A firm that rents out robot handling cells needs a pneumatic parallel gripper with two jaws for heavy castings and machined blocks. Its units go to a new customer every few weeks. They're bolted up by strangers, refitted with other fingers, and run in grinding dust and coolant spray. Fingers are often long, and one may touch the part before the other. The gripper must survive this and be serviceable in the firm's own workshop.

The maker is a machine shop that cuts and grinds metal. It has no budget for large dies or patterns, and one fitter assembles each unit with hand tools and a 5 kN bench press.

| Need | Target or limit |
|---|---|
| Jaw travel | 35 mm each, both moving together |
| Grip at 6 bar, short fingers | 6,000 N, both jaws together |
| Workpiece held by friction (coefficient 0.1) | 30 kg, twofold margin with short fingers |
| Longest fingers | 350 mm from the housing's jaw face; guides to bear 3,000 N at each tip |
| Stroke time | 0.5 s each way |
| Air | filtered, 2.5 to 8 bar, G1/4 hoses |
| Length with jaws open | 450 mm |
| Width | 155 mm |
| Height, robot face to finger seat | 150 mm |
| Mass | 17 kg |
| Protection | IP64 |
| Robot, by the base | four M16 screws on 180 x 96 mm |
| Robot, by the side | two M16 screws 180 mm apart, 45 mm from the base |
| Fingers | two M16 screws a jaw, 46 mm apart, with 22 mm locating sleeves |
| Position sensing | 4 mm magnetic or 8 mm inductive switches |
| Volume | 300 a year |
| Factory cost | 2,000 euros |

# The design

**What has to fit in 155 by 150 mm**

Two loads govern. Each jaw must close with 3,000 N, and each guide must survive 3,000 N at a fingertip 350 mm out. The rental use adds a third case: one finger meets the part first and takes the whole drive force.

My first thought is two round cylinders lying along the jaws, joined by a pinion. At 6 bar, 3,000 N plus guide friction needs a bore of about 84 mm. With 6 mm walls, a 50 mm guide and 13 mm for the dust seal and finger seat, that stacks to 159 mm, over the 150 mm limit.

So one piston stands upright and drives both jaws through a wedge, which also keeps them in step. A slope of 45 degrees gives 35 mm of jaw travel for 35 mm of piston travel. At 35 degrees from the piston's axis the force rises, but the travel becomes 50 mm. The jaw channel and the cylinder would each grow by 15 mm, taking a 135 mm gripper to 165 mm.

A round piston in a 155 mm body with 10 mm walls has a 135 mm bore. By the sum below it closes each jaw with 2,900 N, just short. An oval uses the length that the jaws need anyway. The side screws limit it: their 25 mm counterbores stand 90 mm from the middle, so a 150 mm bore leaves 2.5 mm of wall. I take 150 x 120 mm with 54 mm corners, in a housing 140 mm wide.

The area is 155 cm², less 7 cm² for a 30 mm rod, so 6 bar pulls with 8.9 kN, or 4,440 N a jaw. With friction of 0.1, the slope passes 0.9/1.1 of that, 3,630 N. The guide bears the wedge's 4,440 N and some tilt, so its friction takes about another 460 N, which leaves 3,170 N.

**A wedge that pulls as well as pushes**

A plain wedge would need springs to bring the jaws back. Mine has T-shaped slides in slanted T-slots, so it drives both ways. The slides are 9 mm thick and 39 mm wide on a 19 mm web. The worst place is closing from fully open, where only 15.6 mm of each slide's 24 mm laps the jaw's hook. There the faces carry 5,700 N / (15.6 x 19.2 mm) = 19 MPa, and the slide's root bends at about 75 MPa. One jaw alone at 8 bar makes that about 200 MPa, before the fillet's concentration. Wedge and jaws are therefore 16MnCr5, milled soft, case-hardened and ground.

At 8 bar, one finger alone also puts the whole pull of 11.8 kN on one slide, 43 mm off the axis, and pushes the wedge sideways with 9.7 kN. With the jaws open, the 30 mm rod then bends at its root at (11,800 x 43 - 9,700 x 5.5) / 2,630 mm³ = 170 MPa. If the phosphor-bronze bush took the side force alone, it would bear 9,700 N / (30 x 9.7 mm) = 33 MPa; the piston's guide band is the second support.

Both stops are broad faces. Closed, the wedge's back meets the housing and the piston stays 0.5 mm off its cover. Open, the piston lands on a boss that holds the bush. That boss nests in a 10 mm dish in the piston, which saves that much height.

**Ribs for long fingers**

A tip load of 3,000 N acts 382 mm from the guide's middle: 1,146 N·m. One rib on each side would see 23 MPa at its ends. Three ribs a side, each bearing over 9.75 mm, bring the peak to 6 x 1,146,000 / (58.5 x 123²) = 7.8 MPa, fit for greased steel on hard-anodised aluminium. The jaw stays fully inside the housing when open, 1 mm short of its end, so the guide length never shrinks.

**One block, no die**

The fixed parts come to an estimated 7.5 kg in aluminium; in steel they'd be near 21 kg and break the mass limit alone. A casting die might cost 60,000 euros. That's 200 euros on each unit of the first year, a tenth of the cost aim, and every working face would still need cutting. So the housing is milled from 7075-T6, with the guide broached, the bore polished and the whole hard anodised. Piston and cover are milled from the same alloy. The two jaws are identical.

**Keeping dust out of a moving slot**

Bellows would need a mould and tear easily. Instead a laser-cut aluminium plate covers the channel, and a thin stainless sheet travels with each jaw over its slot. A foam ring under an intermediate jaw presses the sheet down. The sheet laps the slot by 7 mm at either end of travel. The price is length: open, the sheets reach 394 mm, which the 450 mm limit allows. Flat sheets close the channel's ends.

Their M4 screws have only 1.2 mm of sheet under the head, too little grip to keep tension. The housing's threads are relieved for 8 mm, so each screw can stretch over 9.2 mm.

**Strangers with spanners**

Finger screws pass through the aluminium intermediate jaw into steel threads in the base jaw, and sleeves take the shear. The base holes also accept M12 screws from the jaw side. Those M12 screws would cross the side holes, so they can't be used together with the side screws.

A 0.5 s stroke needs 0.54 litres at 7 bar absolute, or 7.6 litres a second of free air, through the G1/4 ports and 5 mm drillings. There is no wiring inside. Two magnets in the piston face slots for 4 mm switches, and an adjustable steel cam in each jaw passes under an 8 mm inductive switch. Acetal brackets clamp the switches, or sealing bolts when none are fitted.

**Building and opening it**

The bush goes in first, from the base; I estimate up to 3.5 kN, within the bench press. Jaws with their cams slide in from the ends and wait 42 to 45 mm out. One push on the wedge pilots its rod into the bush, and its slides draw both jaws in. The piston follows with one M12 screw, then the cover with six M8. The dust plate, end covers, sheets, foam rings and intermediate jaws close it. Piston seals are reached from the base without disturbing the jaws, and the cams are set with an end cover off.

**Check**

- Travel, 35 mm each: met, set by the stops.
- Grip, 6,000 N: 6,340 N calculated. The margin hangs on the friction coefficient, so to be tested.
- Workpiece, 30 kg: 6,340 x 0.1 / 294 N gives 2.2 with short fingers; to be tested with the grip. At 350 mm, friction leaves 3,630 / (1 + 0.2 x 382/82) = 1,900 N a jaw and a margin of only 1.3. Long fingers need lighter parts or shaped jaws; by friction, a twofold margin at 350 mm and 6 bar allows only 380 / (2 x 9.81) = 19 kg. That too hangs on the guide's friction, so the grip at 350 mm is to be tested before release. The manual limits parts held by friction at 350 mm and 6 bar to 19 kg, or to what the test gives if that is less.
- Tip load, 3,000 N: met by calculation, with 7.8 MPa on the ribs, 33 MPa at the roots of the housing's teeth and about 17 kN in the more loaded M16 screw. Wear is to be tested.
- Stroke time: to be tested with the valve and hoses, and with the exhaust throttled.
- Air: at 8 bar the cover's screws carry 2.1 kN each. Smooth motion at 2.5 bar is to be tested.
- Size: length and height met, 394 mm open and 135 mm high. The housing is 140 mm wide, but width is missed until the closing port's valve and pipe are laid out within 155 mm.
- Mass: met, an estimated 15 kg against 17 kg, which leaves 2 kg for the valve and pipes still to come.
- IP64: to be tested; the sheets have no wipers.
- Robot, hose, switch and finger interfaces: met, with M16 on 180 x 96 mm at the base, side holes 180 mm apart and 45 mm from it, G1/4 ports, seats for 4 and 8 mm switches, and finger screws 46 mm apart in 22 mm sleeve seats. The four sleeves fitted sit under the intermediate jaws, so four more must be packed with each gripper for the fingers' seats; the parts list lacks them so far.
- Volume: no piece needs a die, but 300 a year isn't shown until the machine and fitting hours are added up.
- Cost: not costed, so 2,000 euros stays open until machining, treatments, bought parts and fitting are priced. Milling from solid, laser-cut covers and identical jaws serve it.

Weak spots remain. The grip is lost with the air, so a 30 kg part can fall: holding it without air is missed. On the closing port itself, a valve would stand out past 155 mm. So before release a pilot-operated non-return valve with a hand vent must go on the housing's shoulder, beside the cylinder, with a metal pipe to that port. The valve's size and fixing, and the runs of that pipe and of a pilot line from the opening port, have to be worked out; its effect on the stroke time and its hold on 30 kg with the hose off are then to be tested. Fully open, the guide band stands level with the bush, so a one-sided load tilts the wedge against its slides. With friction of 0.1, one finger at 8 bar does so with about 40 N·m at the bush's middle, where the side force offsets most of the pull's moment. That small difference hangs on the friction; what the slides and the bush's edges then bear, and so how long the bush must be, has to be worked out before release. The inner corners of the jaws' T-slots keep only the grinding wheel's radius and are where I'd expect a crack. A broken hook drops the part, so before release these corners need a rounded relief, sized for one finger at 8 bar and load-cycled on a pair of jaws. The wall beside them is only 4.35 mm thick, and with the jaws open most of the slide's lap has no rib behind it. If the wall along that lap took one finger at 8 bar alone, it would bend at 7,590 N x 7.4 mm / (15.6 x 4.35² / 6 mm³) = 1,140 MPa, more than the steel's core bears. How much the ribs and the rest of the wall take has to be worked out, together with the relief and the slides' width, since a relief sunk into the wall thins it further. Until then, surviving that load is missed. The base threads are in aluminium without inserts, and remounting every few weeks would wear them, so they need steel ones. The stops have no cushions, so users must throttle the exhaust; a stranger may forget, so a fixed throttle for each port has to be sized and supplied. The model doesn't yet have five changes due before release: the non-return valve with its hand vent and pipes, the rounded relief in the T-slots' corners, the thread inserts, the throttles and the four sleeves for the fingers' seats.

design.py (build123d, millimetres) builds the pieces and their assembly, and ends with product, the parts list, where each made piece names the folder of its shop programs. Its other words: bodies: what moves as one, the first standing still; joins: how the copies of a body hold; joints: a tree, each at 0 in the pose drawn; flexible: thin and springy; stops: copies that meet at the end of a range; loops: pins that close a linkage; order: each copy with the way it comes from, and how far; show: about six seconds of the product at work; stands: false if it is held, hung or bolted down; mounted: what a wall, door or bench holds; along: threaded on before the wire is fixed; part_of: the larger machine; in_place: wound, tied or threaded where it sits; yearly: how many are made in a year; spec: the ratings, loads, sizes and flows of such a product; drives: what moves each axis; tools: tool points with their payload; tolerances: datums, sizes and fits that matter, by piece. Part 1 of 2:

FILE: design.py
"""Dust-tight pneumatic two-jaw parallel gripper, size 300: an oval piston drives two ribbed jaws through a wedge hook.

Heights (_Z) count from the housing's jaw face toward its mounting base, with the jaws closed.
"""
from math import cos, pi, radians, sin, tan

from build123d import *


# ---- Threads: pitch and tap drill
G14 = 13.157  # G1/4 pipe thread, ISO 228
THREADS = {3: (0.5, 2.5), 4: (0.7, 3.3), 5: (0.8, 4.2), 8: (1.25, 6.8), 12: (1.75, 10.2), 16: (2, 14), G14: (1.337, 11.8)}
CLEARANCE = {3: 3.4, 4: 4.5, 5: 5.5, 8: 9, 12: 13, 16: 17}
DRILL_POINT = 140
SINK = 0.1  # countersunk heads lie this far below the face
LEAD_IN, SEAM = 0.5, 0.4  # chamfers of fits, and of edges that show

# ---- Housing, outside
LENGTH, HEIGHT = 320, 122
WIDTH = 140
CYLINDER_L, SHOULDER_Z = 210, 69
CORNER_L, CORNER_W = 21.5, 12.5  # upright corner chamfers
EDGE_CHAMFER = 11  # along the jaw face
CROSS_X, CROSS_Z, CROSS_BORE_D, CROSS_BORE_DEPTH = 90, 77, 25, 85  # side mounting, for ISO 4762 M16
MOUNT_Y, MOUNT_THREAD = 48, 26  # base mounting, M16 on 180 x 96
MOUNT_BORE_D, MOUNT_BORE_DEPTH = 20, 50  # the same holes from the jaw side, for ISO 4762 M12
MOUNTS = [(sx * CROSS_X, sy * MOUNT_Y) for sx, sy in ((-1, -1), (1, 1), (1, -1), (-1, 1))]  # the first two have sleeve seats
PORT_X, PORT_Z, PORT_THREAD, PORT_DEPTH = 53, 92, 11, 14  # G1/4: A on the left opens, B on the right closes
PURGE_Z, PURGE_THREAD, PLUG_L = 26, 8, 5  # M5
RECESS_W, RECESS_DEPTH, RECESS_R, RECESS_BLEND, RECESS_END_Z = 12, 1, 3.5, 0.75, 36.5  # round the sensor slots
SLOT_X, SLOT_END_Z, SLOT_END_R = 3, 38, 1.2
SWITCH_BORE_D, SWITCH_DEPTH = 4.3, 3  # C-slot for 4 mm round magnetic switches, over its whole length
SLOT_FLANK = 20  # straight flanks close in to the slot's mouth
LABEL_L, LABEL_W, LABEL_T, LABEL_X, LABEL_PLAY = 44, 12.5, 0.5, -51.5, 0.2

# ---- Multi-tooth guide
GUIDE_W, GUIDE_DEPTH = 49, 50
RIB_H, RIB_ROOT, RIB_FLANK, RIB_PITCH, RIB_MIDDLE_Z = 10, 8.5, 15, 11.5, 32
RIB_Z = [RIB_MIDDLE_Z + k * RIB_PITCH for k in (-1, 0, 1)]
FLANK_PLAY, SIDE_PLAY = 0.04, 0.25  # before anodising; only the flanks carry
OVER_RIBS, RIB_LEAD_IN = GUIDE_W + 2 * (RIB_H - SIDE_PLAY), 1

# ---- Wedge drive
STROKE, SLIDE_ANGLE = 35, 45  # a jaw's stroke; the slides' angle from the piston's axis
TRAVEL = round(STROKE / tan(radians(SLIDE_ANGLE)), 2)
NOSE_Z, WEDGE_H, WEDGE_L, WEDGE_W, WEB_W, WEDGE_LEAD_IN = 35.5, 17, 104, 39, 19, 1
SLIDE_X = 44  # where a slide's outer face meets the nose
SLIDE_T, HOOK_T, HOOK_ROOM = 9, 10, 11  # the slide, the jaw's hook behind it, the wedge's groove for that hook
SLIDE_PLAY, WEDGE_PLAY = 0.04, 0.4
GROOVE_R, ROOT_R = 0.8, 2.2  # the groove's inner corner, and the fillet at the slide's root, which is sunk into the web to clear the hook
ROOT_OFFSET, ROOT_Y = SLIDE_T + ROOT_R, WEB_W / 2 + WEDGE_PLAY  # that fillet's axis, from the slide's outer face and from the middle
WELL_L, WELL_W, WELL_R = 112, 41, 6.5  # the wedge's room in the channel's floor
WELL_Z = NOSE_Z + WEDGE_H  # the wedge stops here with the jaws closed, and the piston stays off the cover
ROD_D, ROD_PLAY, ROD_FILLET, ROD_END_Z, ROD_THREAD = 30, 0.07, 1.5, 104, 25  # the bush closes by up to 0.04 as it is pressed in

# ---- Rod bush: with the piston's guide band it takes the side force of a single finger
BUSH_D, BUSH_L, BUSH_PRESS, BUSH_FLANGE_D, BUSH_FLANGE_T = 38, 14, 0.05, 43, 2
BUSH_SEAT_D, BUSH_SEAT_DEPTH = 43.5, 2.2
ROD_CORD, ROD_GROOVE_D, ROD_GROOVE_W, ROD_SEAL_LAND = 2.5, 34.2, 3.3, 2

# ---- Cylinder and piston
BORE_L, BORE_W, BORE_R, BORE_FLOOR_Z = 150, 120, 54, 56  # polished to Ra 0.4
RELIEF, RELIEF_Z = 0.8, 105  # the bore's mouth is wider, so that the piston's seal passes port A's slit without touching
BORE_LEAD_IN, RAMP_ANGLE = 0.6, 30
BOSS_L, BOSS_W, BOSS_R, BOSS_PLAY = 116, 52, 14, 1  # carries the rod's bush, and nests in the piston
PISTON_Z, PISTON_RIM, PISTON_PLAY = 92, 13.5, 0.35
DISH_Z, CROWN_Z, CROWN_INSET, PISTON_SCREW_L = 102, 112.5, 8.5, 30
BOSS_Z = DISH_Z - TRAVEL  # the piston stops here with the jaws open
BUSH_Z = BOSS_Z - BUSH_SEAT_DEPTH + BUSH_FLANGE_T - BUSH_L
ROD_SEAL_Z = BUSH_Z + BUSH_L - ROD_SEAL_LAND - ROD_GROOVE_W / 2
PISTON_SEAL_Z, PISTON_CORD, PISTON_GLAND, PISTON_GROOVE_W = 101.5, 3.53, 3.1, 4.1  # X-ring, AS568 series 200
BAND_Z, BAND_W, BAND_T, BAND_GAP, BAND_GLAND, BAND_GROOVE_W = 96, 4, 1.55, 3, 1.6, 4.2  # guide band, ISO 10766
PISTON_GROOVES = [(BAND_Z, BAND_GLAND, BAND_GROOVE_W), (PISTON_SEAL_Z, PISTON_GLAND, PISTON_GROOVE_W)]
END_RING, END_GROOVE_D, END_GROOVE_W, END_GROOVE_DEPTH = (18, 2), 20, 2.7, 1.5  # seals the rod's end
MAGNET_D, MAGNET_H, MAGNET_X, MAGNET_Y, MAGNET_POCKET_D = 8, 4, 5.5, -50, 8.1
AIR_Y, AIR_D = -57.5, 5  # upright drillings behind the ports
SLIT_X, SLIT_Y, SLIT_D, SLIT_W = 44.3, -48.5, 26, 2.5  # from the drillings into the bore
PRESSURE, MOST_PRESSURE = 6, 8  # bar

# ---- Cylinder cover
COVER_L, COVER_T, COVER_PLAY = 140, 10, 0.2
SEAT_Z = HEIGHT - COVER_T
WAIST_X, WAIST_FROM_Y, WAIST_TO_Y, WAIST_R, STEP_Y = 75.5, 54, 40, 10, 62  # between the corner screws and the sleeve seats
BULGE_X, BULGE_Y, BULGE_R, BULGE_BLEND = 94, 16, 40, 20  # follows the bore's ends
NOTCH_W, NOTCH_DEPTH, NOTCH_R, NOTCH_CHAMFER = 15, 6, 3.5, 0.8
SPIGOT_H, SPIGOT_WALL, SPIGOT_PLAY, COVER_RECESS = 5.5, 7, 0.1, 1
COVER_CORD, COVER_GLAND, COVER_GROOVE_W, COVER_SEAL_DROP = 2, 1.55, 2.65, 2.65
COVER_SCREWS = [(way * x, y) for way in (-1, 1) for x, y in ((65, -50), (83, 0), (65, 50))]  # M8
COVER_SCREW_L, COVER_THREAD = 25, 17.5
AIR_RING, AIR_SEAT_D, AIR_SEAT_DEPTH = (5, 1.5), 8, 1.15
AIR_WAYS = [(-PORT_X, RELIEF_Z, PORT_Z), (PORT_X, BORE_FLOOR_Z, BORE_FLOOR_Z + 1)]  # x, slit's floor, drilling's end

# ---- Base jaw
JAW_FROM, JAW_TO, JAW_BACK_Z, JAW_STEP_Z = 1, 124, 49.5, 1
MOUTH_X, MOUTH_Z = 10.5, 6.5  # a step that blunts both lips of the T-slot, and leads the wedge in
FINGER_X, FINGER_PITCH, FINGER_THREAD = 83, 46, 29  # finger seat: two M16 threads with 22 mm centring sleeves
FINGER_HOLES = [FINGER_X - FINGER_PITCH / 2, FINGER_X + FINGER_PITCH / 2]
PAD_L, PAD_Z = 72, -2
PAD_FROM, PAD_TO = FINGER_X - PAD_L / 2, FINGER_X + PAD_L / 2
SLEEVE_D, SLEEVE_BORE, SLEEVE_L, SLEEVE_PLAY, SLEEVE_SEAT = 22, 17, 8, 0.02, 4.2
CAM_L, CAM_W, CAM_PLAY = 6, 27, 0.2
CAM_FROM, CAM_TO, CAM_FLOOR_Z, CAM_POCKET_R = 64.5, 115.5, 35, 3.5
TRACK_Z = 45.5  # along the switch's track, all steel but the cam's flag lies this low
FLAG_FROM, FLAG_L, FLAG_W, FLAG_Z = 1, 8, 40, 49.6  # the flag reaches out over the pocket's walls
FLAG_UNDER_Z = TRACK_Z + CAM_PLAY
SPINDLE_Z, SPINDLE_L, SPINDLE_HOLE_D, SPINDLE_SEAT_D = 39, 60, 5.3, 10.4  # M5; the lowest head that ISO 10642 allows still stands above the niche's floor
NICHE_W, NICHE_H, NICHE_R, NICHE_DEPTH = 28, 17.5, 5, 2.5
SPINDLE_X = JAW_TO - NICHE_DEPTH + (2.24 * 5 - SPINDLE_SEAT_D) / 2
LOCK_Y, LOCK_L = 8, 6  # M4; its flange laps the spindle's head, and clamps it into its seat

# ---- Dust cover
SHEET_T = 3.42
END_W, END_H = 104, 56
END_CORNER = 4
END_SCREWS = [(y, z) for y in (-43, 43) for z in (9, 47)]  # M4
END_SCREW_L, END_HOLE_D, END_BORE_D, BUTTON_H = 16, 4.8, 8.5, 2.2  # sunk button heads, with play to set the cover
END_RELIEF, END_THREAD = 8, 16  # the thread starts deep in the housing, so that a screw stretches over 2.3 d and keeps its preload
PLATE_W, PLATE_R, WINDOW_W, WINDOW_R, WINDOW_PLAY = 94, 4, 51, 2, 1
PLATE_L = LENGTH + 2 * SHEET_T
PLATE_SCREWS = [(sx * x, y) for sx in (-1, 1) for x in (22, 66, 136) for y in (-40, 40)]  # M4
SHEET_SCREW_L, SHEET_THREAD = 12, 10
SHUTTER_L, SHUTTER_W, SHUTTER_T, SHUTTER_R, SHUTTER_PLAY = 158, 70, 1.21, 10, 0.2  # intermediate sheet: laps its window by 7 or more
BLOCK_L, BLOCK_W, BLOCK_R, BLOCK_Z = 78, 66, 13, -13  # intermediate jaw
NECK_L, NECK_W, NECK_R = PAD_L, 49, 12
JAW_CORD, JAW_GLAND = 3, 2.1  # a sponge ring, stretched on the neck, holds the greased sheet down with about 80 N
FLANGE_Z = -SHEET_T - SHUTTER_T - JAW_GLAND
SHIPPING_L, HEAD_H, WASHER_D, WASHER_T = 40, 16, 30, 3  # ISO 4762 M16 on ISO 7089
KNURLS, KNURL_DEPTH = 48, 0.3

# ---- Sensor brackets, for 8 mm inductive switches
SENSOR_X, SENSOR_Y, SENSOR_D = 112.5, -12, 8
SENSOR_HOLE_D, SENSOR_STOP_D, SENSOR_GAP = 8.1, 6.8, 1  # a shoulder stops the switch's rim, or the sealing bolt
SENSOR_STOP_Z = FLAG_Z + SENSOR_GAP
CAM_LAP = 1  # how far a flag's edge has passed the switch's axis at the end of the stroke
CAM_X = (SENSOR_X - CAM_LAP - FLAG_FROM, SENSOR_X - STROKE + CAM_LAP - FLAG_FROM - FLAG_L)  # right "closed", left "open"
BRACKET_W, BRACKET_H, BRACKET_FRONT, BRACKET_R = 14, 16, -20, 1
BRACKET_BACK, FIXING_X, FIXING_Y, FIXING_L, FIXING_BORE_D, FIXING_BORE_DEPTH, FIXING_THREAD = 18, 1, 11.5, 20, 9, 5.5, 11  # M5
CLAMP_Y, CLAMP_L, CLAMP_BORE_D, CLAMP_BORE_DEPTH, CLAMP_SLIT = -10, 10, 6, 3, 1  # M3
BOLT_PLAY, BOLT_RING, BOLT_SEAL_Z, BOLT_GROOVE_D, BOLT_GROOVE_W = 0.06, (5.5, 1.5), 9, 5.7, 2
BOLT_CHAMFER, BOLT_THREAD = 0.3, 6  # an M3 screw draws the bolt out
BOLT_L = SHOULDER_Z + BRACKET_H - SENSOR_STOP_Z

FACE = HEAD_H + WASHER_T - BLOCK_Z  # the jaw face above the floor
UP = (Align.CENTER, Align.CENTER, Align.MIN)
DOWN = (Align.CENTER, Align.CENTER, Align.MAX)


# ---- Features that several pieces share
def drill_depth(d, thread):
    """Full-diameter depth of the tap drill under a thread of that length."""
    return thread + 2 * THREADS[d][0]


def point_length(d):
    return d / 2 / tan(radians(DRILL_POINT / 2))


def sunk_d(d):
    """Mouth of the countersink for an ISO 10642 head."""
    return 2.24 * d + 2 * SINK


class Drilling(BasePartObject):
    """A round hole down from the face, through corners (diameter, depth); pointed, it ends in the drill's cone."""

    def __init__(self, *corners, pointed=False):
        d, depth = corners[-1]
        with BuildPart() as hole:
            with BuildSketch(Plane.XZ):
                Polygon((0, 0), *[(w / 2, -z) for w, z in corners], (0, -depth - pointed * point_length(d)), align=None)
            revolve(axis=Axis.Z)
        super().__init__(hole.part, mode=Mode.SUBTRACT)


def mouth(d, lead):
    return [(d + 2 * lead, 0), (d, lead)] if lead else [(d, 0)]


def plain_hole(d, depth, lead=0, pointed=False):
    Drilling(*mouth(d, lead), (d, depth), pointed=pointed)


def tapped_hole(d, thread, depth=None, lead=0):
    core = THREADS[d][1]
    Drilling(*mouth(d, lead), (d, thread), (core, thread), (core, depth or drill_depth(d, thread)), pointed=True)


def countersunk_hole(d, depth):
    Drilling((sunk_d(d), 0), (CLEARANCE[d], (sunk_d(d) - CLEARANCE[d]) / 2), (CLEARANCE[d], depth))


def top(x, y, z):
    return Plane((x, y, z))


def under(x, y, z):
    return Plane((x, y, z), x_dir=(1, 0, 0), z_dir=(0, 0, -1))


def side(x, z, way=-1):
    """On the housing's front, or with way = 1 on its back."""
    return Plane((x, way * WIDTH / 2, z), x_dir=(1, 0, 0), z_dir=(0, way, 0))


def oval(grow=0):
    """Length, width and radius of the cylinder's oval, grown all round."""
    return BORE_L + 2 * grow, BORE_W + 2 * grow, BORE_R + grow


def guide_outline(floor, side_play=0, flank_play=0, face=0):
    """Corners (y, z) of the multi-tooth section."""
    root, tip = GUIDE_W / 2 - side_play, GUIDE_W / 2 + RIB_H - side_play
    wide, narrow = (RIB_ROOT / 2 - (y - GUIDE_W / 2) * tan(radians(RIB_FLANK)) - flank_play / cos(radians(RIB_FLANK)) for y in (root, tip))
    ribs = [corner for z in RIB_Z for corner in ((root, z - wide), (tip, z - narrow), (tip, z + narrow), (root, z + wide))]
    right = [(root, face), *ribs, (root, floor)]
    return right + [(-y, z) for y, z in reversed(right)]


def slide_plane(nose_z, way=1):
    """On a slide's outer face: x runs along the slide, z into the wedge."""
    a = radians(SLIDE_ANGLE)
    return Plane((way * SLIDE_X, 0, nose_z), x_dir=(way * sin(a), 0, cos(a)), z_dir=(-way * cos(a), 0, sin(a)))


def plan_outline():
    """Corners (x, y) of the guide section."""
    x, y = LENGTH / 2, WIDTH / 2
    right = [(x - CORNER_L, -y), (x, CORNER_W - y), (x, y - CORNER_W), (x - CORNER_L, y)]
    return right + [(-u, -v) for u, v in right]


def cover_outline(play=0, width=WIDTH):
    """Corners (x, y, radius) of the cylinder cover, or of its seat."""
    half = [(COVER_L / 2, width / 2, 0), (COVER_L / 2, STEP_Y, BULGE_BLEND), (WAIST_X, WAIST_FROM_Y, WAIST_R), (WAIST_X, WAIST_TO_Y, BULGE_BLEND), (BULGE_X, BULGE_Y, BULGE_R)]
    right = [(x - play, -y, r) for x, y, r in half] + [(x - play, y, r) for x, y, r in reversed(half)]
    return right + [(-u, -v, r) for u, v, r in right]


def notch_outline():
    """Corners (x, y, radius) of the cover's notch, drawn on into the air."""
    x, y = NOTCH_W / 2, NOTCH_CHAMFER - WIDTH / 2
    right = [(x + NOTCH_DEPTH, y - NOTCH_DEPTH, 0), (x, y, 0), (x, NOTCH_DEPTH - WIDTH / 2, NOTCH_R)]
    return right + [(-u, v, r) for u, v, r in reversed(right)]


def wedge_outline():
    """Corners (x, z) of the wedge, from its nose."""
    tip_z = (WEDGE_L / 2 - SLIDE_X) / tan(radians(SLIDE_ANGLE))
    right = [(SLIDE_X, 0), (WEDGE_L / 2, tip_z), (WEDGE_L / 2, WEDGE_H)]
    return right + [(-x, z) for x, z in reversed(right)]


def end_outline():
    """Corners (y, z) of an end cover."""
    right = [(END_W / 2 - END_CORNER, 0), (END_W / 2, END_CORNER), (END_W / 2, END_H)]
    return right + [(-y, z) for y, z in reversed(right)]


def window():
    """Middle and length of the dust plate's slot for a jaw's pad."""
    return FINGER_X + STROKE / 2, PAD_L + STROKE + 2 * WINDOW_PLAY


def rounded_face(corners):
    with BuildSketch() as sketch:
        Polygon(*[c[:2] for c in corners], align=None)
        for x, y, r in corners:
            if r:
                fillet(sketch.vertices().sort_by_distance((x, y, 0))[0], r)
    return sketch.sketch


def round_edges(part, z):
    """The edges that lie at height z."""
    return part.edges().filter_by(Plane.XY).filter_by_position(Axis.Z, z - 0.01, z + 0.01)


def pocket_rim(part, z):
    """The rim of the one pocket in the face at height z."""
    faces = part.faces().filter_by(Plane.XY).filter_by_position(Axis.Z, z - 0.01, z + 0.01)
    return next(wire for face in faces for wire in face.inner_wires()).edges()


# ---- Made pieces
def make_housing():
    with BuildPart() as housing:
        with BuildSketch():
            Polygon(*plan_outline(), align=None)
        extrude(amount=SHOULDER_Z)
        with Locations((0, 0, SHOULDER_Z)):
            Box(CYLINDER_L, WIDTH, HEIGHT - SHOULDER_Z, align=UP)
        with BuildSketch(Plane.YZ):
            with Locations((-WIDTH / 2, 0), (WIDTH / 2, 0)):
                RegularPolygon(EDGE_CHAMFER, 4)
            Polygon(*guide_outline(GUIDE_DEPTH), align=None)
        extrude(amount=LENGTH / 2, both=True, mode=Mode.SUBTRACT)

        # Cover seat, oval bore with its relief and ramps, the wedge's well and the seat of the rod's bush
        extrude(Pos(0, 0, SEAT_Z) * rounded_face(cover_outline()), amount=COVER_T, mode=Mode.SUBTRACT)
        with BuildSketch(Plane.XY.offset(BORE_FLOOR_Z)):
            RectangleRounded(*oval())
        extrude(amount=SEAT_Z - BORE_FLOOR_Z, mode=Mode.SUBTRACT)
        with BuildSketch(Plane.XY.offset(RELIEF_Z)):
            RectangleRounded(*oval(RELIEF))
        extrude(amount=SEAT_Z - RELIEF_Z, mode=Mode.SUBTRACT)
        for z, grow, size in ((RELIEF_Z, RELIEF, RELIEF), (SEAT_Z, RELIEF + BORE_LEAD_IN, BORE_LEAD_IN)):
            with BuildSketch(under(0, 0, z)):
                RectangleRounded(*oval(grow))
            extrude(amount=size / tan(radians(RAMP_ANGLE)), taper=RAMP_ANGLE, mode=Mode.SUBTRACT)
        with BuildSketch(Plane.XY.offset(BORE_FLOOR_Z)):
            RectangleRounded(BOSS_L, BOSS_W, BOSS_R)
        extrude(amount=BOSS_Z - BORE_FLOOR_Z)
        with BuildSketch(Plane.XY.offset(GUIDE_DEPTH)):
            RectangleRounded(WELL_L, WELL_W, WELL_R)
        extrude(amount=WELL_Z - GUIDE_DEPTH, mode=Mode.SUBTRACT)
        chamfer(pocket_rim(housing, GUIDE_DEPTH), LEAD_IN)
        with Locations(top(0, 0, BOSS_Z)):
            plain_hole(BUSH_SEAT_D, BUSH_SEAT_DEPTH)
        with Locations(top(0, 0, BOSS_Z - BUSH_SEAT_DEPTH)):
            plain_hole(BUSH_D, BOSS_Z - WELL_Z, LEAD_IN)
        with Locations(*[top(x, y, SEAT_Z) for x, y in COVER_SCREWS]):
            tapped_hole(8, COVER_THREAD)

        # Air: port, upright drilling, slit into the bore
        for x, slit_z, end_z in AIR_WAYS:
            with Locations(side(x, PORT_Z)):
                tapped_hole(G14, PORT_THREAD, PORT_DEPTH, LEAD_IN)
            with Locations(top(x, AIR_Y, SEAT_Z)):
                plain_hole(AIR_D, SEAT_Z - end_z, pointed=True)
            with Locations((SLIT_X * x / PORT_X, SLIT_Y, slit_z)):
                Cylinder(SLIT_D / 2, SLIT_W, align=UP, mode=Mode.SUBTRACT)
        with Locations(side(0, PURGE_Z), side(0, PURGE_Z, 1)):
            tapped_hole(5, PURGE_THREAD, (WIDTH - GUIDE_W) / 2, SEAM)

        # Mounting holes
        with Locations(side(-CROSS_X, CROSS_Z), side(CROSS_X, CROSS_Z)):
            plain_hole(CROSS_BORE_D, CROSS_BORE_DEPTH, SEAM)
            plain_hole(CLEARANCE[16], WIDTH)
        with Locations(*[top(x, y, HEIGHT) for x, y in MOUNTS]):
            tapped_hole(16, MOUNT_THREAD, HEIGHT - MOUNT_BORE_DEPTH, LEAD_IN)
        with Locations(*[under(x, y, 0) for x, y in MOUNTS]):
            plain_hole(MOUNT_BORE_D, MOUNT_BORE_DEPTH, LEAD_IN)
        with Locations(*[top(x, y, HEIGHT) for x, y in MOUNTS[:2]], side(-CROSS_X, CROSS_Z, 1), side(CROSS_X, CROSS_Z, 1)):
            plain_hole(SLEEVE_D, SLEEVE_SEAT, LEAD_IN)  # sleeve seats

        # Front: sensor slots and the name plate's recess
        with Locations(side(0, RECESS_END_Z)):
            add(slot_recess(), mode=Mode.SUBTRACT)
        with Locations(*[(x, SWITCH_DEPTH - WIDTH / 2, SLOT_END_Z) for x in (-SLOT_X, SLOT_X)]):
            add(sensor_slot(), mode=Mode.SUBTRACT)
        with BuildSketch(side(LABEL_X, PURGE_Z)):
            SlotOverall(LABEL_L + 2 * LABEL_PLAY, LABEL_W + 2 * LABEL_PLAY)
        extrude(amount=-LABEL_T, mode=Mode.SUBTRACT)

        # Holes for the sensor brackets and the dust cover
        for way in (-1, 1):
            with Locations(top(way * SENSOR_X, SENSOR_Y, SHOULDER_Z)):
                plain_hole(SENSOR_HOLE_D, SHOULDER_Z - SENSOR_STOP_Z, LEAD_IN)
                plain_hole(SENSOR_STOP_D, SHOULDER_Z - GUIDE_DEPTH)
            with Locations(top(way * (SENSOR_X + FIXING_X), SENSOR_Y + FIXING_Y, SHOULDER_Z)):
                tapped_hole(5, FIXING_THREAD)
            with Locations(*[Plane((way * LENGTH / 2, y, z), z_dir=(way, 0, 0)) for y, z in END_SCREWS]):
                tapped_hole(4, END_THREAD)
                plain_hole(CLEARANCE[4], END_RELIEF, pointed=True)
        with Locations(*[under(x, y, 0) for x, y in PLATE_SCREWS]):
            tapped_hole(4, SHEET_THREAD)
    return housing.part


def slot_recess():
    """The shallow recess round the sensor slots; the origin is in the housing's face, at its end."""
    with BuildPart() as recess:
        with BuildSketch():
            RectangleRounded(RECESS_W, HEIGHT, RECESS_R, align=(Align.CENTER, Align.MIN))
        extrude(amount=-RECESS_DEPTH)
        fillet(round_edges(recess, -RECESS_DEPTH), RECESS_BLEND)
    return recess.part


def sensor_slot():
    """A C-slot that opens toward -y; the origin is on the switch's axis, at the slot's end."""
    r, a, out = SWITCH_BORE_D / 2, radians(SLOT_FLANK), SWITCH_DEPTH - RECESS_DEPTH / 2
    root, lip = (r * cos(a), -r * sin(a)), (r / cos(a) - out * tan(a), -out)
    with BuildPart() as slot:
        with BuildSketch():
            with BuildLine():
                Polyline(root, lip, (-lip[0], lip[1]), (-root[0], root[1]))
                ThreePointArc((-root[0], root[1]), (0, r), root)
            make_face()
        extrude(amount=HEIGHT)
        fillet(round_edges(slot, 0).sort_by(Axis.Y)[1:], SLOT_END_R)
    return slot.part


def make_rod_bush():
    """The origin is on the end toward the wedge."""
    with BuildPart() as bush:
        Cylinder((BUSH_D + BUSH_PRESS) / 2, BUSH_L, align=UP)
        chamfer(round_edges(bush, 0), LEAD_IN)
        with Locations((0, 0, BUSH_L)):
            Cylinder(BUSH_FLANGE_D / 2, BUSH_FLANGE_T, align=DOWN)
        with Locations(under(0, 0, 0)):
            plain_hole(ROD_D, BUSH_L, WEDGE_LEAD_IN)
        with Locations((0, 0, ROD_SEAL_Z - BUSH_Z)):
            Cylinder(ROD_GROOVE_D / 2, ROD_GROOVE_W, mode=Mode.SUBTRACT)
    return bush.part


def make_cylinder_cover():
    """The origin is on the face that lies on the housing."""
    with BuildPart() as cover:
        extrude(rounded_face(cover_outline(COVER_PLAY)), amount=COVER_T)
        chamfer(round_edges(cover, 0) + round_edges(cover, COVER_T), SEAM)
        with BuildSketch():
            RectangleRounded(*oval(RELIEF - SPIGOT_PLAY))
        extrude(amount=-SPIGOT_H)
        chamfer(round_edges(cover, -SPIGOT_H), LEAD_IN)
        with BuildSketch(Plane.XY.offset(-COVER_SEAL_DROP)):
            RectangleRounded(*oval(1))
            RectangleRounded(*oval(RELIEF - COVER_GLAND), mode=Mode.SUBTRACT)
        extrude(amount=COVER_GROOVE_W / 2, both=True, mode=Mode.SUBTRACT)
        with BuildSketch(Plane.XY.offset(-SPIGOT_H)):
            RectangleRounded(*oval(-SPIGOT_WALL))
        extrude(amount=SPIGOT_H + COVER_RECESS, mode=Mode.SUBTRACT)
        chamfer(pocket_rim(cover, -SPIGOT_H), LEAD_IN)
        extrude(rounded_face(notch_outline()), amount=COVER_T, mode=Mode.SUBTRACT)
        with Locations(*[top(x, y, COVER_T) for x, y in COVER_SCREWS]):
            countersunk_hole(8, COVER_T)
        with Locations(under(-PORT_X, AIR_Y, 0), under(PORT_X, AIR_Y, 0)):  # M5 hose-free ports
            plain_hole(5, COVER_T)
            plain_hole(AIR_SEAT_D, AIR_SEAT_DEPTH)
    return cover.part


def make_piston():
    """The origin is on the face toward the jaws."""
    with BuildPart() as piston:
        with BuildSketch():
            RectangleRounded(*oval(-PISTON_PLAY))
        extrude(amount=PISTON_RIM)
        chamfer(round_edges(piston, 0) + round_edges(piston, PISTON_RIM), LEAD_IN)
        for z, gland, width in PISTON_GROOVES:
            with BuildSketch(Plane.XY.offset(z - PISTON_Z)):
                RectangleRounded(*oval(1))
                RectangleRounded(*oval(-gland), mode=Mode.SUBTRACT)
            extrude(amount=width / 2, both=True, mode=Mode.SUBTRACT)
        with BuildSketch():
            RectangleRounded(*oval(-CROWN_INSET))
        extrude(amount=CROWN_Z - PISTON_Z)
        with BuildSketch():
            RectangleRounded(BOSS_L + 2 * BOSS_PLAY, BOSS_W + 2 * BOSS_PLAY, BOSS_R + BOSS_PLAY)
        extrude(amount=DISH_Z - PISTON_Z, mode=Mode.SUBTRACT)
        chamfer(pocket_rim(piston, 0), LEAD_IN)
        with Locations(under(0, 0, DISH_Z - PISTON_Z)):
            plain_hole(ROD_D, ROD_END_Z - DISH_Z, LEAD_IN)
        with BuildSketch(Plane.XY.offset(ROD_END_Z - PISTON_Z)):
            Circle((END_GROOVE_D + END_GROOVE_W) / 2)
            Circle((END_GROOVE_D - END_GROOVE_W) / 2, mode=Mode.SUBTRACT)
        extrude(amount=END_GROOVE_DEPTH, mode=Mode.SUBTRACT)
        with Locations(top(0, 0, CROWN_Z - PISTON_Z)):
            countersunk_hole(12, CROWN_Z - ROD_END_Z)
        with Locations(under(-MAGNET_X, MAGNET_Y, 0), under(MAGNET_X, MAGNET_Y, 0)):
            plain_hole(MAGNET_POCKET_D, MAGNET_H)
    return piston.part


def make_wedge_hook():
    """The origin is on the nose."""
    rod_end = ROD_END_Z - NOSE_Z
    with BuildPart() as wedge:
        with BuildSketch(Plane.XZ):
            Polygon(*wedge_outline(), align=None)
        extrude(amount=WEDGE_W / 2, both=True)
        chamfer(round_edges(wedge, WEDGE_H), WEDGE_LEAD_IN)
        for way in (-1, 1):  # grooves for the jaws' hooks, with the fillet at the slide's root
            slide = slide_plane(0, way)
            with BuildSketch(Plane(slide.origin, x_dir=slide.z_dir, z_dir=slide.x_dir)):
                with Locations(*[(SLIDE_T + HOOK_ROOM / 2, sy * (WEB_W + WEDGE_W) / 2) for sy in (-1, 1)]):
                    RectangleRounded(HOOK_ROOM, WEDGE_W, GROOVE_R)
                with Locations((ROOT_OFFSET, -ROOT_Y), (ROOT_OFFSET, ROOT_Y)):
                    Circle(ROOT_R)
            extrude(amount=WEDGE_L / 2, both=True, mode=Mode.SUBTRACT)
        with Locations((0, 0, WEDGE_H)):
            Cylinder((ROD_D - ROD_PLAY) / 2, rod_end - WEDGE_H, align=UP)
        fillet(round_edges(wedge, WEDGE_H).filter_by(GeomType.CIRCLE), ROD_FILLET)
        chamfer(round_edges(wedge, rod_end), WEDGE_LEAD_IN)
        with Locations(top(0, 0, rod_end)):
            tapped_hole(12, ROD_THREAD)
    return wedge.part


def make_base_jaw():
    """The origin is on the gripper's axis, in the housing's jaw face."""
    slide = slide_plane(NOSE_Z)
    with BuildPart() as jaw:
        with BuildSketch(Plane.YZ.offset(JAW_FROM)):
            Polygon(*guide_outline(JAW_BACK_Z, SIDE_PLAY, FLANK_PLAY, PAD_Z), align=None)
        extrude(amount=JAW_TO - JAW_FROM)
        with BuildSketch(Plane.XY.offset(PAD_Z)):  # lead-ins on the ribs' ends
            with Locations(((JAW_FROM + JAW_TO) / 2, 0)):
                with GridLocations(JAW_TO - JAW_FROM, OVER_RIBS, 2, 2):
                    RegularPolygon(RIB_LEAD_IN, 4)
        extrude(amount=JAW_BACK_Z - PAD_Z, mode=Mode.SUBTRACT)
        for start, end, z in ((0, MOUTH_X, MOUTH_Z), (0, PAD_FROM, JAW_STEP_Z), (PAD_TO, JAW_TO, JAW_STEP_Z)):
            with Locations(((start + end) / 2, 0, z)):
                Box(end - start, GUIDE_W, z - PAD_Z, align=DOWN, mode=Mode.SUBTRACT)

        # Slanted T-slot: the slide's room, the web's, and the room of the wedge's core
        for start, width, height in ((-SLIDE_PLAY, WEDGE_W, SLIDE_T + 2 * SLIDE_PLAY), (0, WEB_W, JAW_TO), (SLIDE_T + HOOK_T, WEDGE_W, JAW_TO)):
            with BuildSketch(slide.offset(start)):
                Rectangle(JAW_TO, width + 2 * WEDGE_PLAY)
            extrude(amount=height, mode=Mode.SUBTRACT)

        with Locations(*[under(x, 0, PAD_Z) for x in FINGER_HOLES]):
            tapped_hole(16, FINGER_THREAD)
            plain_hole(SLEEVE_D, SLEEVE_SEAT, LEAD_IN)

        # The switch's track runs out at the outer end, over the cam's pocket; the cam's spindle and its locking screw are turned from the outer end
        for end, width, floor in ((JAW_TO + 2 * CAM_POCKET_R, FLAG_W, TRACK_Z), (CAM_TO, CAM_W, CAM_FLOOR_Z)):
            with BuildSketch(Plane.XY.offset(floor)):
                with Locations(((CAM_FROM + end) / 2, 0)):
                    RectangleRounded(end - CAM_FROM, width + 2 * CAM_PLAY, CAM_POCKET_R)
            extrude(amount=JAW_BACK_Z - floor, mode=Mode.SUBTRACT)
        rim = round_edges(jaw, JAW_BACK_Z).filter_by(lambda e: e.center().X > CAM_FROM - 1 and abs(e.center().Y) < FLAG_W / 2 + 1)
        chamfer(rim, LEAD_IN)
        with BuildSketch(Plane.YZ.offset(JAW_TO)):
            with Locations((0, JAW_BACK_Z)):
                RectangleRounded(NICHE_W, 2 * NICHE_H, NICHE_R)
        extrude(amount=-NICHE_DEPTH, mode=Mode.SUBTRACT)
        with Locations(Plane((JAW_TO - NICHE_DEPTH, 0, SPINDLE_Z), z_dir=(1, 0, 0))):
            plain_hole(SPINDLE_HOLE_D, SPINDLE_L + 1, (SPINDLE_SEAT_D - SPINDLE_HOLE_D) / 2, pointed=True)
        with Locations(Plane((JAW_TO, LOCK_Y, SPINDLE_Z), z_dir=(1, 0, 0))):
            plain_hole(4, JAW_TO - CAM_TO)  # M4
    return jaw.part


def make_switch_cam():
    """A nut with a flag; the origin is on the spindle's axis."""
    with BuildPart() as cam:
        with BuildSketch(Plane.XY.offset(CAM_FLOOR_Z + CAM_PLAY - SPINDLE_Z)):
            SlotOverall(CAM_W, CAM_L, rotation=90)
        extrude(amount=FLAG_UNDER_Z - CAM_FLOOR_Z - CAM_PLAY)
        with BuildSketch(Plane.XY.offset(FLAG_UNDER_Z - SPINDLE_Z)):
            with Locations((-CAM_L / 2, 0)):
                RectangleRounded(CAM_L / 2 + FLAG_FROM + FLAG_L, FLAG_W, CAM_L / 2, align=(Align.MIN, Align.CENTER))
        extrude(amount=FLAG_Z - FLAG_UNDER_Z)
        with Locations((FLAG_FROM, 0, TRACK_Z - SPINDLE_Z)):
            Box(CAM_L, FLAG_W + 2, FLAG_Z - TRACK_Z, align=(Align.MAX, Align.CENTER, Align.MIN), mode=Mode.SUBTRACT)
        Cylinder(5 / 2, CAM_L, rotation=(0, 90, 0), mode=Mode.SUBTRACT)  # M5
    return cam.part


def make_intermediate_jaw():
    """The origin is on the fingers' face."""
    height = PAD_Z - BLOCK_Z
    holes = [(x - FINGER_X, 0) for x in FINGER_HOLES]
    with BuildPart() as block:
        with BuildSketch():
            RectangleRounded(BLOCK_L, BLOCK_W, BLOCK_R)
        extrude(amount=FLANGE_Z - BLOCK_Z)
        with BuildSketch():
            RectangleRounded(NECK_L, NECK_W, NECK_R)
        extrude(amount=height)
        chamfer(round_edges(block, 0) + round_edges(block, height), LEAD_IN)
        with Locations(*[top(x, y, height) for x, y in holes], *[under(x, y, 0) for x, y in holes]):
            plain_hole(SLEEVE_D, SLEEVE_SEAT, LEAD_IN)
        with Locations(*holes):
            Hole(CLEARANCE[16] / 2)
    return block.part


def make_centring_sleeve():
    with BuildPart() as sleeve:
        Cylinder((SLEEVE_D - SLEEVE_PLAY) / 2, SLEEVE_L, align=UP)
        chamfer(sleeve.edges().filter_by(GeomType.CIRCLE), LEAD_IN)
        Hole(SLEEVE_BORE / 2)
    return sleeve.part


def make_intermediate_sheet():
    with BuildPart() as sheet:
        with BuildSketch():
            RectangleRounded(SHUTTER_L, SHUTTER_W, SHUTTER_R)
            RectangleRounded(NECK_L + 2 * SHUTTER_PLAY, NECK_W + 2 * SHUTTER_PLAY, NECK_R + SHUTTER_PLAY, mode=Mode.SUBTRACT)
        extrude(amount=SHUTTER_T)
    return sheet.part


def make_dust_plate():
    """The outer face is at z = 0."""
    middle, length = window()
    with BuildPart() as plate:
        with BuildSketch():
            RectangleRounded(PLATE_L, PLATE_W, PLATE_R)
            with Locations((-middle, 0), (middle, 0)):
                RectangleRounded(length, WINDOW_W, WINDOW_R, mode=Mode.SUBTRACT)
            with Locations(*MOUNTS):
                Circle(MOUNT_BORE_D / 2, mode=Mode.SUBTRACT)
        extrude(amount=SHEET_T)
        with Locations(*[under(x, y, 0) for x, y in PLATE_SCREWS]):
            countersunk_hole(4, SHEET_T)
    return plate.part


def make_end_cover():
    """The outer face is on top."""
    with BuildPart() as cover:
        with BuildSketch():
            Polygon(*end_outline(), align=None)
        extrude(amount=SHEET_T)
        with Locations(*[top(y, z, SHEET_T) for y, z in END_SCREWS]):
            CounterBoreHole(END_HOLE_D / 2, END_BORE_D / 2, BUTTON_H)
    return cover.part


def make_right_bracket():
    """The origin is on the sensor's axis; the clamp screw comes from outside."""
    with BuildPart() as bracket:
        with BuildSketch():
            with Locations((0, (BRACKET_FRONT + BRACKET_BACK) / 2)):
                RectangleRounded(BRACKET_W, BRACKET_BACK - BRACKET_FRONT, BRACKET_R)
        extrude(amount=BRACKET_H)
        chamfer(round_edges(bracket, BRACKET_H), SEAM)
        Box(CLAMP_SLIT, -BRACKET_FRONT, BRACKET_H, align=(Align.CENTER, Align.MAX, Align.MIN), mode=Mode.SUBTRACT)
        with Locations(top(0, 0, BRACKET_H)):
            plain_hole(SENSOR_D, BRACKET_H, LEAD_IN)
        with Locations(top(FIXING_X, FIXING_Y, BRACKET_H)):
            CounterBoreHole(CLEARANCE[5] / 2, FIXING_BORE_D / 2, FIXING_BORE_DEPTH)
        with Locations(Plane((BRACKET_W / 2, CLAMP_Y, BRACKET_H / 2), z_dir=(1, 0, 0))):
            plain_hole(CLAMP_BORE_D, CLAMP_BORE_DEPTH)
            plain_hole(CLEARANCE[3], BRACKET_W / 2)
            plain_hole(3, BRACKET_W)
    return bracket.part


def make_left_bracket():
    with BuildPart() as bracket:
        add(mirror(make_right_bracket(), about=Plane.YZ, mode=Mode.PRIVATE))
    return bracket.part


def make_sealing_bolt():
    with BuildPart() as bolt:
        Cylinder((SENSOR_D - BOLT_PLAY) / 2, BOLT_L, align=UP)
        chamfer(bolt.edges().filter_by(GeomType.CIRCLE), BOLT_CHAMFER)
        with BuildSketch(Plane.XY.offset(BOLT_SEAL_Z)):
            Circle(SENSOR_D)
            Circle(BOLT_GROOVE_D / 2, mode=Mode.SUBTRACT)
        extrude(amount=BOLT_GROOVE_W / 2, both=True, mode=Mode.SUBTRACT)
        with Locations(top(0, 0, BOLT_L)):
            tapped_hole(3, BOLT_THREAD)
    return bolt.part


def make_name_plate():
    with BuildPart() as label:
        with BuildSketch():
            SlotOverall(LABEL_L, LABEL_W)
        extrude(amount=LABEL_T)
    return label.part


# ---- Bought pieces
def make_cap_screw(d, length, knurled=False):
    head, key = {3: (5.5, 2.5), 5: (8.5, 4), 16: (24, 14)}[d]
    with BuildPart() as screw:
        Cylinder(head / 2, d, align=UP)
        fillet(round_edges(screw, d), 0.1 * d)
        if knurled:
            with BuildSketch():
                with PolarLocations(head / 2, KNURLS):
                    RegularPolygon(KNURL_DEPTH, 4)
            extrude(amount=d, mode=Mode.SUBTRACT)
        Cylinder(d / 2, length, align=DOWN)
        chamfer(round_edges(screw, -length), min(0.12 * d, 0.6))
        with BuildSketch(Plane.XY.offset(d)):
            RegularPolygon(key / 2, 6, major_radius=False)
        extrude(amount=-0.55 * d, mode=Mode.SUBTRACT)
    return screw.part


def make_countersunk_screw(d, length):
    key = {4: 2.5, 5: 3, 8: 5, 12: 8}[d]
    with BuildPart() as screw:
        Cone(d / 2, 1.12 * d, 0.62 * d, align=DOWN)
        Cylinder(d / 2, length, align=DOWN)
        chamfer(round_edges(screw, -length), 0.1 * d)
        with BuildSketch():
            RegularPolygon(key / 2, 6, major_radius=False)
        extrude(amount=-0.44 * d, mode=Mode.SUBTRACT)
    return screw.part


def make_button_screw(length, flanged=False):
    """ISO 7380 M4."""
    with BuildPart() as screw:
        with BuildSketch(Plane.XZ):
            with BuildLine():
                Polyline((1.55, BUTTON_H), (0, BUTTON_H), (0, 0), (3.8, 0), (3.8, 0.35))
                RadiusArc((3.8, 0.35), (1.55, BUTTON_H), -4.4)
            make_face()
        revolve(axis=Axis.Z)
        if flanged:
            Cylinder(9.4 / 2, 0.8, align=UP)
        Cylinder(4 / 2, length, align=DOWN)
        chamfer(round_edges(screw, -length), 0.48)
        with BuildSketch(Plane.XY.offset(BUTTON_H)):
            RegularPolygon(2.5 / 2, 6, major_radius=False)
        extrude(amount=-1.3, mode=Mode.SUBTRACT)
    return screw.part


def make_set_screw(d, length):
    with BuildPart() as screw:
        Cylinder(d / 2, length, align=DOWN)
        chamfer(round_edges(screw, -length), 0.12 * d)
        with BuildSketch():
            RegularPolygon(d / 4, 6, major_radius=False)
        extrude(amount=-0.39 * length, mode=Mode.SUBTRACT)
    return screw.part


def make_washer():
    with BuildPart() as washer:
        Cylinder(WASHER_D / 2, WASHER_T, align=UP)
        Hole(CLEARANCE[16] / 2)
    return washer.part


def make_magnet():
    with BuildPart() as magnet:
        Cylinder(MAGNET_D / 2, MAGNET_H, align=UP)
        chamfer(magnet.edges().filter_by(GeomType.CIRCLE), 0.2)
    return magnet.part


def make_o_ring(bore, cord):
    with BuildPart() as ring:
        Torus((bore + cord) / 2, cord / 2)
    return ring.part


def make_oval_ring(length, width, radius, cord, lobed=False):
    """An O-ring, or lobed an X-ring, as it lies round an oval; the sizes are those of its centre line."""
    with BuildSketch() as line:
        RectangleRounded(length, width, radius)
    path = line.wire()
    with BuildPart() as ring:
        with BuildSketch(Plane(path @ 0, x_dir=(0, 0, 1), z_dir=path % 0)):
            if lobed:
                Rectangle(0.8 * cord, 0.8 * cord)
                with GridLocations(0.6 * cord, 0.6 * cord, 2, 2):
                    Circle(0.2 * cord)
            else:
                Circle(cord / 2)
        sweep(path=path)
    return ring.part


def make_guide_band():
    """Guide tape as it lies in the piston's groove, with its joint at the back."""
    with BuildPart() as band:
        with BuildSketch():
            RectangleRounded(*oval(BAND_T - BAND_GLAND))
            RectangleRounded(*oval(-BAND_GLAND), mode=Mode.SUBTRACT)
            Rectangle(BAND_GAP, BORE_W, align=(Align.CENTER, Align.MIN), mode=Mode.SUBTRACT)
        extrude(amount=BAND_W / 2, both=True)
    return band.part


def ring_name(kind, length, width, radius, cord):
    bore = (2 * (length + width) - 8 * radius) / pi + 2 * radius - cord
    return f"{kind}, bore {bore / 1.02:.0f}, cord {cord}, laid oval"

PISTON_RING = (*oval(-PISTON_GLAND / 2), PISTON_CORD)
COVER_RING = (*oval(RELIEF - COVER_GLAND / 2), COVER_CORD)
JAW_RING = (NECK_L + JAW_CORD, NECK_W + JAW_CORD, NECK_R + JAW_CORD / 2, JAW_CORD)

if __name__ == "__main__":
    frame = Pos(0, 0, FACE)
    flip = Rot(180, 0, 0)
    jaws = [frame, frame * Rot(0, 0, 180)]
    ends = [jaw * Plane.YZ.offset(LENGTH / 2).location for jaw in jaws]
    brackets = [frame * Pos(SENSOR_X, SENSOR_Y, SHOULDER_Z), frame * Pos(-SENSOR_X, SENSOR_Y, SHOULDER_Z)]
    air_ways = [frame * Pos(x, AIR_Y, 0) for x in (-PORT_X, PORT_X)]
    finger_holes = [jaw * Pos(x, 0, 0) for jaw in jaws for x in FINGER_HOLES]

    base_jaw, cam, block, sheet, sleeve = make_base_jaw(), make_switch_cam(), make_intermediate_jaw(), make_intermediate_sheet(), make_centring_sleeve()
    end_cover, end_screw, bolt = make_end_cover(), make_button_screw(END_SCREW_L), make_sealing_bolt()
    cover_screw, sheet_screw = make_countersunk_screw(8, COVER_SCREW_L), make_countersunk_screw(4, SHEET_SCREW_L)
    shipping_screw, spindle = make_cap_screw(16, SHIPPING_L, knurled=True), make_countersunk_screw(5, SPINDLE_L)
    fixing_screw, clamp_screw = make_cap_screw(5, FIXING_L), make_cap_screw(3, CLAMP_L)
    plug, lock, washer, magnet = make_set_screw(5, PLUG_L), make_button_screw(LOCK_L, flanged=True), make_washer(), make_magnet()
    air_ring, bolt_ring, jaw_ring = make_o_ring(*AIR_RING), make_o_ring(*BOLT_RING), make_oval_ring(*JAW_RING)

    assembly = Compound(children=[
        frame * make_housing(),  # Housing-1
        frame * Pos(0, 0, BUSH_Z) * make_rod_bush(),  # Rod bush-1
        frame * Pos(0, 0, ROD_SEAL_Z) * make_o_ring(ROD_D, ROD_CORD),  # Rod seal-1
        frame * Pos(0, 0, NOSE_Z) * make_wedge_hook(),  # Wedge hook-1
        frame * Pos(0, 0, PISTON_Z) * make_piston(),  # Piston-1
        frame * Pos(0, 0, PISTON_SEAL_Z) * make_oval_ring(*PISTON_RING, lobed=True),  # Piston seal-1
        frame * Pos(0, 0, BAND_Z) * make_guide_band(),  # Guide band-1
        frame * Pos(0, 0, ROD_END_Z + END_GROOVE_DEPTH / 2) * make_o_ring(*END_RING),  # Rod end seal-1
        frame * Pos(0, 0, CROWN_Z - SINK) * make_countersunk_screw(12, PISTON_SCREW_L),  # Piston screw-1
        *[frame * Pos(x, MAGNET_Y, PISTON_Z) * magnet for x in (-MAGNET_X, MAGNET_X)],  # Magnet
        frame * Pos(0, 0, SEAT_Z) * make_cylinder_cover(),  # Cylinder cover-1
        frame * Pos(0, 0, SEAT_Z - COVER_SEAL_DROP) * make_oval_ring(*COVER_RING),  # Cover seal-1
        *[frame * Pos(x, y, HEIGHT - SINK) * cover_screw for x, y in COVER_SCREWS],  # Cover screw
        *[at * Pos(0, 0, SEAT_Z + AIR_SEAT_DEPTH / 2) * air_ring for at in air_ways],  # Passage seal
        *[at * Pos(0, 0, HEIGHT - LEAD_IN) * plug for at in air_ways],  # Direct port plug
        *[frame * side(0, PURGE_Z, way).offset(-LEAD_IN).location * plug for way in (-1, 1)],  # Purge plug
        *[jaw * base_jaw for jaw in jaws],  # Base jaw
        *[jaw * Pos(x, 0, SPINDLE_Z) * cam for jaw, x in zip(jaws, CAM_X)],  # Switch cam
        *[jaw * Pos(SPINDLE_X, 0, SPINDLE_Z) * Rot(0, 90, 0) * spindle for jaw in jaws],  # Cam adjusting screw
        *[jaw * Pos(SPINDLE_X, LOCK_Y, SPINDLE_Z) * Rot(0, 90, 0) * lock for jaw in jaws],  # Cam locking screw
        *[end * end_cover for end in ends],  # End cover
        *[end * Pos(y, z, SHEET_T - BUTTON_H) * end_screw for end in ends for y, z in END_SCREWS],  # End cover screw
        frame * Pos(0, 0, -SHEET_T) * make_dust_plate(),  # Dust plate-1
        *[frame * Pos(x, y, SINK - SHEET_T) * flip * sheet_screw for x, y in PLATE_SCREWS],  # Dust plate screw
        *[at * Pos(0, 0, PAD_Z + SLEEVE_SEAT - SLEEVE_L) * sleeve for at in finger_holes],  # Centring sleeve
        *[jaw * Pos(FINGER_X, 0, -SHEET_T - SHUTTER_T) * sheet for jaw in jaws],  # Intermediate sheet
        *[jaw * Pos(FINGER_X, 0, FLANGE_Z + JAW_GLAND / 2) * jaw_ring for jaw in jaws],  # Jaw seal
        *[jaw * Pos(FINGER_X, 0, BLOCK_Z) * block for jaw in jaws],  # Intermediate jaw
        *[at * Pos(0, 0, BLOCK_Z - WASHER_T) * washer for at in finger_holes],  # Washer
        *[at * Pos(0, 0, BLOCK_Z - WASHER_T) * flip * shipping_screw for at in finger_holes],  # Shipping screw
        brackets[0] * make_right_bracket(),  # Right sensor bracket-1
        brackets[1] * make_left_bracket(),  # Left sensor bracket-1
        *[at * Pos(way * FIXING_X, FIXING_Y, BRACKET_H - FIXING_BORE_DEPTH) * fixing_screw for at, way in zip(brackets, (1, -1))],  # Bracket screw
        *[at * Pos(way * (BRACKET_W / 2 - CLAMP_BORE_DEPTH), CLAMP_Y, BRACKET_H / 2) * Rot(0, way * 90, 0) * clamp_screw for at, way in zip(brackets, (1, -1))],  # Clamp screw
        *[at * Pos(0, 0, BRACKET_H - BOLT_L) * bolt for at in brackets],  # Sealing bolt
        *[at * Pos(0, 0, BRACKET_H - BOLT_L + BOLT_SEAL_Z) * bolt_ring for at in brackets],  # Bolt seal
        frame * side(LABEL_X, PURGE_Z).offset(-LABEL_T).location * make_name_plate(),  # Name plate-1
    ])


def copies(name, *numbers):
    return [f"{name}-{n}" for n in numbers]


def made(folder, material, finish):
    return {"folder": folder, "material": material, "finish": finish}


def seal(name, material="rubber NBR"):
    return {"bought": name, "material": material, "finish": "black rubber"}


def bought_screw(name, d, length, head=0):
    thread = {"male": True, "d": d, "pitch": THREADS[d][0], "from": [0, 0, -head], "to": [0, 0, -length]}
    return {"bought": name, "material": "steel", "finish": "blackened steel", "threads": [thread]}


def put(names, way, travel, **more):
    return {"put": [names] if isinstance(names, str) else names, "from": way, "travel": travel, **more}


def jaw_group(n):
    """A base jaw with what it takes into the housing."""
    return [f"{name}-{n}" for name in ("Base jaw", "Switch cam", "Cam adjusting screw", "Cam locking screw")]


def jaw_body(n):
    single = [f"{name}-{n}" for name in ("Intermediate jaw", "Intermediate sheet", "Jaw seal")]
    double = [c for name in ("Centring sleeve", "Washer", "Shipping screw") for c in copies(name, 2 * n - 1, 2 * n)]
    return jaw_group(n) + single + double


def jaw_steps(n, way):
    """A base jaw takes its cam, and slides in from its end of the housing."""
    jaw, cam, spindle, lock = jaw_group(n)
    steps = [{"put": [jaw]}, put(cam, ABOVE, 20), put(spindle, [way, 0, 0], 70), put(lock, [way, 0, 0], 15)]
    return [{"group": f"jaw {n}", "steps": steps}, put(f"@jaw {n}", [way, 0, 0], 170)]


def sensor_steps(n, hand, way):
    bolt = [{"put": [f"Sealing bolt-{n}"]}, put(f"Bolt seal-{n}", BELOW, 15)]
    return [put(f"{hand} sensor bracket-1", ABOVE, 60), put(f"Bracket screw-{n}", ABOVE, 70),
            {"group": f"bolt {n}", "steps": bolt}, put(f"@bolt {n}", ABOVE, 80), put(f"Clamp screw-{n}", [way, 0, 0], 20)]


ABOVE, BELOW = [0, 0, 1], [0, 0, -1]
HARD_ANODISED, ANODISED = "#c6b797 anodised aluminium", "#cfb07e anodised aluminium"
AREA = BORE_L * BORE_W - (4 - pi) * BORE_R ** 2  # 155 cm2: 1060 cm3 of air a double stroke
PULL = PRESSURE / 10 * (AREA - pi * ROD_D ** 2 / 4)  # 8.9 kN closes; the whole area opens, with 9.3 kN
GRIP, STROKE_TIME, WORKPIECE_KG = 6000, 0.5, 30  # N of both jaws together, with short fingers and after friction; seconds
FINGER_REACH = 350  # the longest fingers, from the jaw face
SLIDE_MIDDLE = [slide_plane(FACE + NOSE_Z, way).from_local_coords((10, 0, SLIDE_T / 2)) for way in (1, -1)]
PORT_A, PORT_B = ([x, 2 - WIDTH / 2, FACE + PORT_Z] for x in (-PORT_X, PORT_X))

product = {
    "name": "Dust-tight pneumatic two-jaw parallel gripper, size 300",
    "yearly": 300,
    "pieces": {
        "Housing": made("housing", "aluminium 7075-T6", HARD_ANODISED),
        "Cylinder cover": made("cylinder_cover", "aluminium 7075-T6", HARD_ANODISED),
        "Piston": made("piston", "aluminium 7075-T6", HARD_ANODISED),
        "Wedge hook": made("wedge_hook", "case-hardening steel 16MnCr5", "steel"),
        "Rod bush": made("rod_bush", "phosphor bronze", "bronze"),
        "Base jaw": made("base_jaw", "case-hardening steel 16MnCr5", "steel"),
        "Switch cam": made("switch_cam", "steel C45", "blackened steel"),
        "Centring sleeve": made("centring_sleeve", "case-hardening steel 16MnCr5", "steel"),
        "Intermediate jaw": made("intermediate_jaw", "aluminium 7075-T6", ANODISED),
        "Intermediate sheet": made("intermediate_sheet", "stainless spring steel 301", "stainless steel"),
        "Dust plate": made("dust_plate", "aluminium 5052-H32", HARD_ANODISED),
        "End cover": made("end_cover", "aluminium 5052-H32", HARD_ANODISED),
        "Right sensor bracket": made("right_bracket", "acetal (POM)", "black plastic"),
        "Left sensor bracket": made("left_bracket", "acetal (POM)", "black plastic"),
        "Sealing bolt": made("sealing_bolt", "aluminium 6061-T6", "aluminium"),
        "Name plate": made("name_plate", "PET", "#3f63d0 plastic"),
        "Piston seal": seal(ring_name("NBR 70 X-ring", *PISTON_RING)),
        "Guide band": {"bought": f"bronze-filled PTFE guide tape {BAND_W} x {BAND_T}, cut to length", "material": "PTFE", "finish": "brown plastic", "flexible": True},
        "Cover seal": seal(ring_name("NBR 70 O-ring", *COVER_RING)),
        "Jaw seal": seal(ring_name("closed-cell NBR foam cord ring", *JAW_RING), "foam"),
        "Rod seal": seal(f"ORING {ROD_D}x{ROD_CORD}"),
        "Rod end seal": seal("ORING {}x{}".format(*END_RING)),
        "Passage seal": seal("ORING {}x{}".format(*AIR_RING)),
        "Bolt seal": seal("ORING {}x{}".format(*BOLT_RING)),
        "Magnet": {"bought": f"MAGNET {MAGNET_D}x{MAGNET_H}"},
        "Piston screw": {"bought": f"ISO10642 M12x{PISTON_SCREW_L}", "finish": "blackened steel"},
        "Cover screw": {"bought": f"ISO10642 M8x{COVER_SCREW_L}", "finish": "zinc steel"},
        "End cover screw": {"bought": f"ISO7380 M4x{END_SCREW_L}", "finish": "zinc steel"},
        "Dust plate screw": {"bought": f"ISO10642 M4x{SHEET_SCREW_L}", "finish": "zinc steel"},
        "Direct port plug": {"bought": f"ISO4026 M5x{PLUG_L}", "finish": "zinc steel"},
        "Purge plug": {"bought": f"ISO4026 M5x{PLUG_L}", "finish": "zinc steel"},
        "Cam adjusting screw": bought_screw(f"fully threaded countersunk socket screw M5x{SPINDLE_L}", 5, SPINDLE_L, head=0.62 * 5),
        "Cam locking screw": bought_screw(f"flanged button head socket screw M4x{LOCK_L}", 4, LOCK_L),
        "Bracket screw": {"bought": f"ISO4762 M5x{FIXING_L}"},
        "Clamp screw": {"bought": f"ISO4762 M3x{CLAMP_L}"},
        "Washer": {"bought": "ISO7089 M16", "finish": "blackened steel"},
        "Shipping screw": {"bought": f"ISO4762 M16x{SHIPPING_L}", "finish": "blackened steel"},
    },
    "bodies": {
        "frame": ["Housing-1"],
        "piston": ["Piston-1", "Wedge hook-1", "Piston seal-1", "Guide band-1", "Rod end seal-1", "Piston screw-1", *copies("Magnet", 1, 2)],
        "right jaw": jaw_body(1),
        "left jaw": jaw_body(2),
    },
    # Fixing screws in metal also get medium threadlocker; the bush's seat, the four plugs and the dust covers' joints get a sealant
    "joins": [
        ["Rod bush-1", "Housing-1", "press"],
        ["Magnet-1", "Piston-1", "glue"], ["Magnet-2", "Piston-1", "glue"], ["Name plate-1", "Housing-1", "glue"],
        ["Sealing bolt-1", "Right sensor bracket-1", "clamp"], ["Sealing bolt-2", "Left sensor bracket-1", "clamp"],
    ],
    # The bush's outside is fine-turned, and as tight as s6 in its H7 seat: that fit holds the bush and shuts off port B's air, also when warm
    "tolerances": {"Rod bush": {"features": [{"at": [(BUSH_D + BUSH_PRESS) / 2, 0, BUSH_L / 2], "size": "js6", "ra": 0.8}]}},
    "joints": [
        {"name": "piston", "type": "slide", "on": "frame", "moves": "piston", "at": [0, 0, FACE + ROD_SEAL_Z], "axis": BELOW, "range": [0, TRAVEL]},
        {"name": "right jaw", "type": "slide", "on": "frame", "moves": "right jaw", "at": [FINGER_X, 0, FACE + RIB_MIDDLE_Z], "axis": [1, 0, 0], "range": [0, STROKE]},
        {"name": "left jaw", "type": "slide", "on": "frame", "moves": "left jaw", "at": [-FINGER_X, 0, FACE + RIB_MIDDLE_Z], "axis": [-1, 0, 0], "range": [0, STROKE]},
    ],
    "stops": [
        {"joint": "piston", "at": 0, "between": ["Wedge hook-1", "Housing-1"]},
        {"joint": "piston", "at": TRAVEL, "between": ["Piston-1", "Housing-1"]},
    ],
    # Each slide of the wedge runs in its jaw's slanted T-slot, and drives it both ways
    "loops": [{"type": "slot", "between": [jaw, "piston"], "at": list(at), "axis": [0, 1, 0], "along": list(slide_plane(0, way).x_dir)}
              for jaw, at, way in zip(("right jaw", "left jaw"), SLIDE_MIDDLE, (1, -1))],
    # Supply: filtered air at 2.5 to 8 bar from an outside 5/2 valve. There are no electrics; the 24 V switches are accessories.
    "drives": [{"joint": "piston", "by": ["Housing-1", "Piston-1"], "rated": round(PULL), "peak": round(PULL * MOST_PRESSURE / PRESSURE), "speed": round(TRAVEL / STROKE_TIME), "brake": False}],
    # The workpiece hangs between the user's fingers, which aren't supplied; each jaw is listed with half of it
    "tools": [{"on": f"Intermediate jaw-{n}", "at": [way * FINGER_X, 0, FACE + BLOCK_Z], "payload_kg": WORKPIECE_KG / 2} for n, way in ((1, 1), (2, -1))],
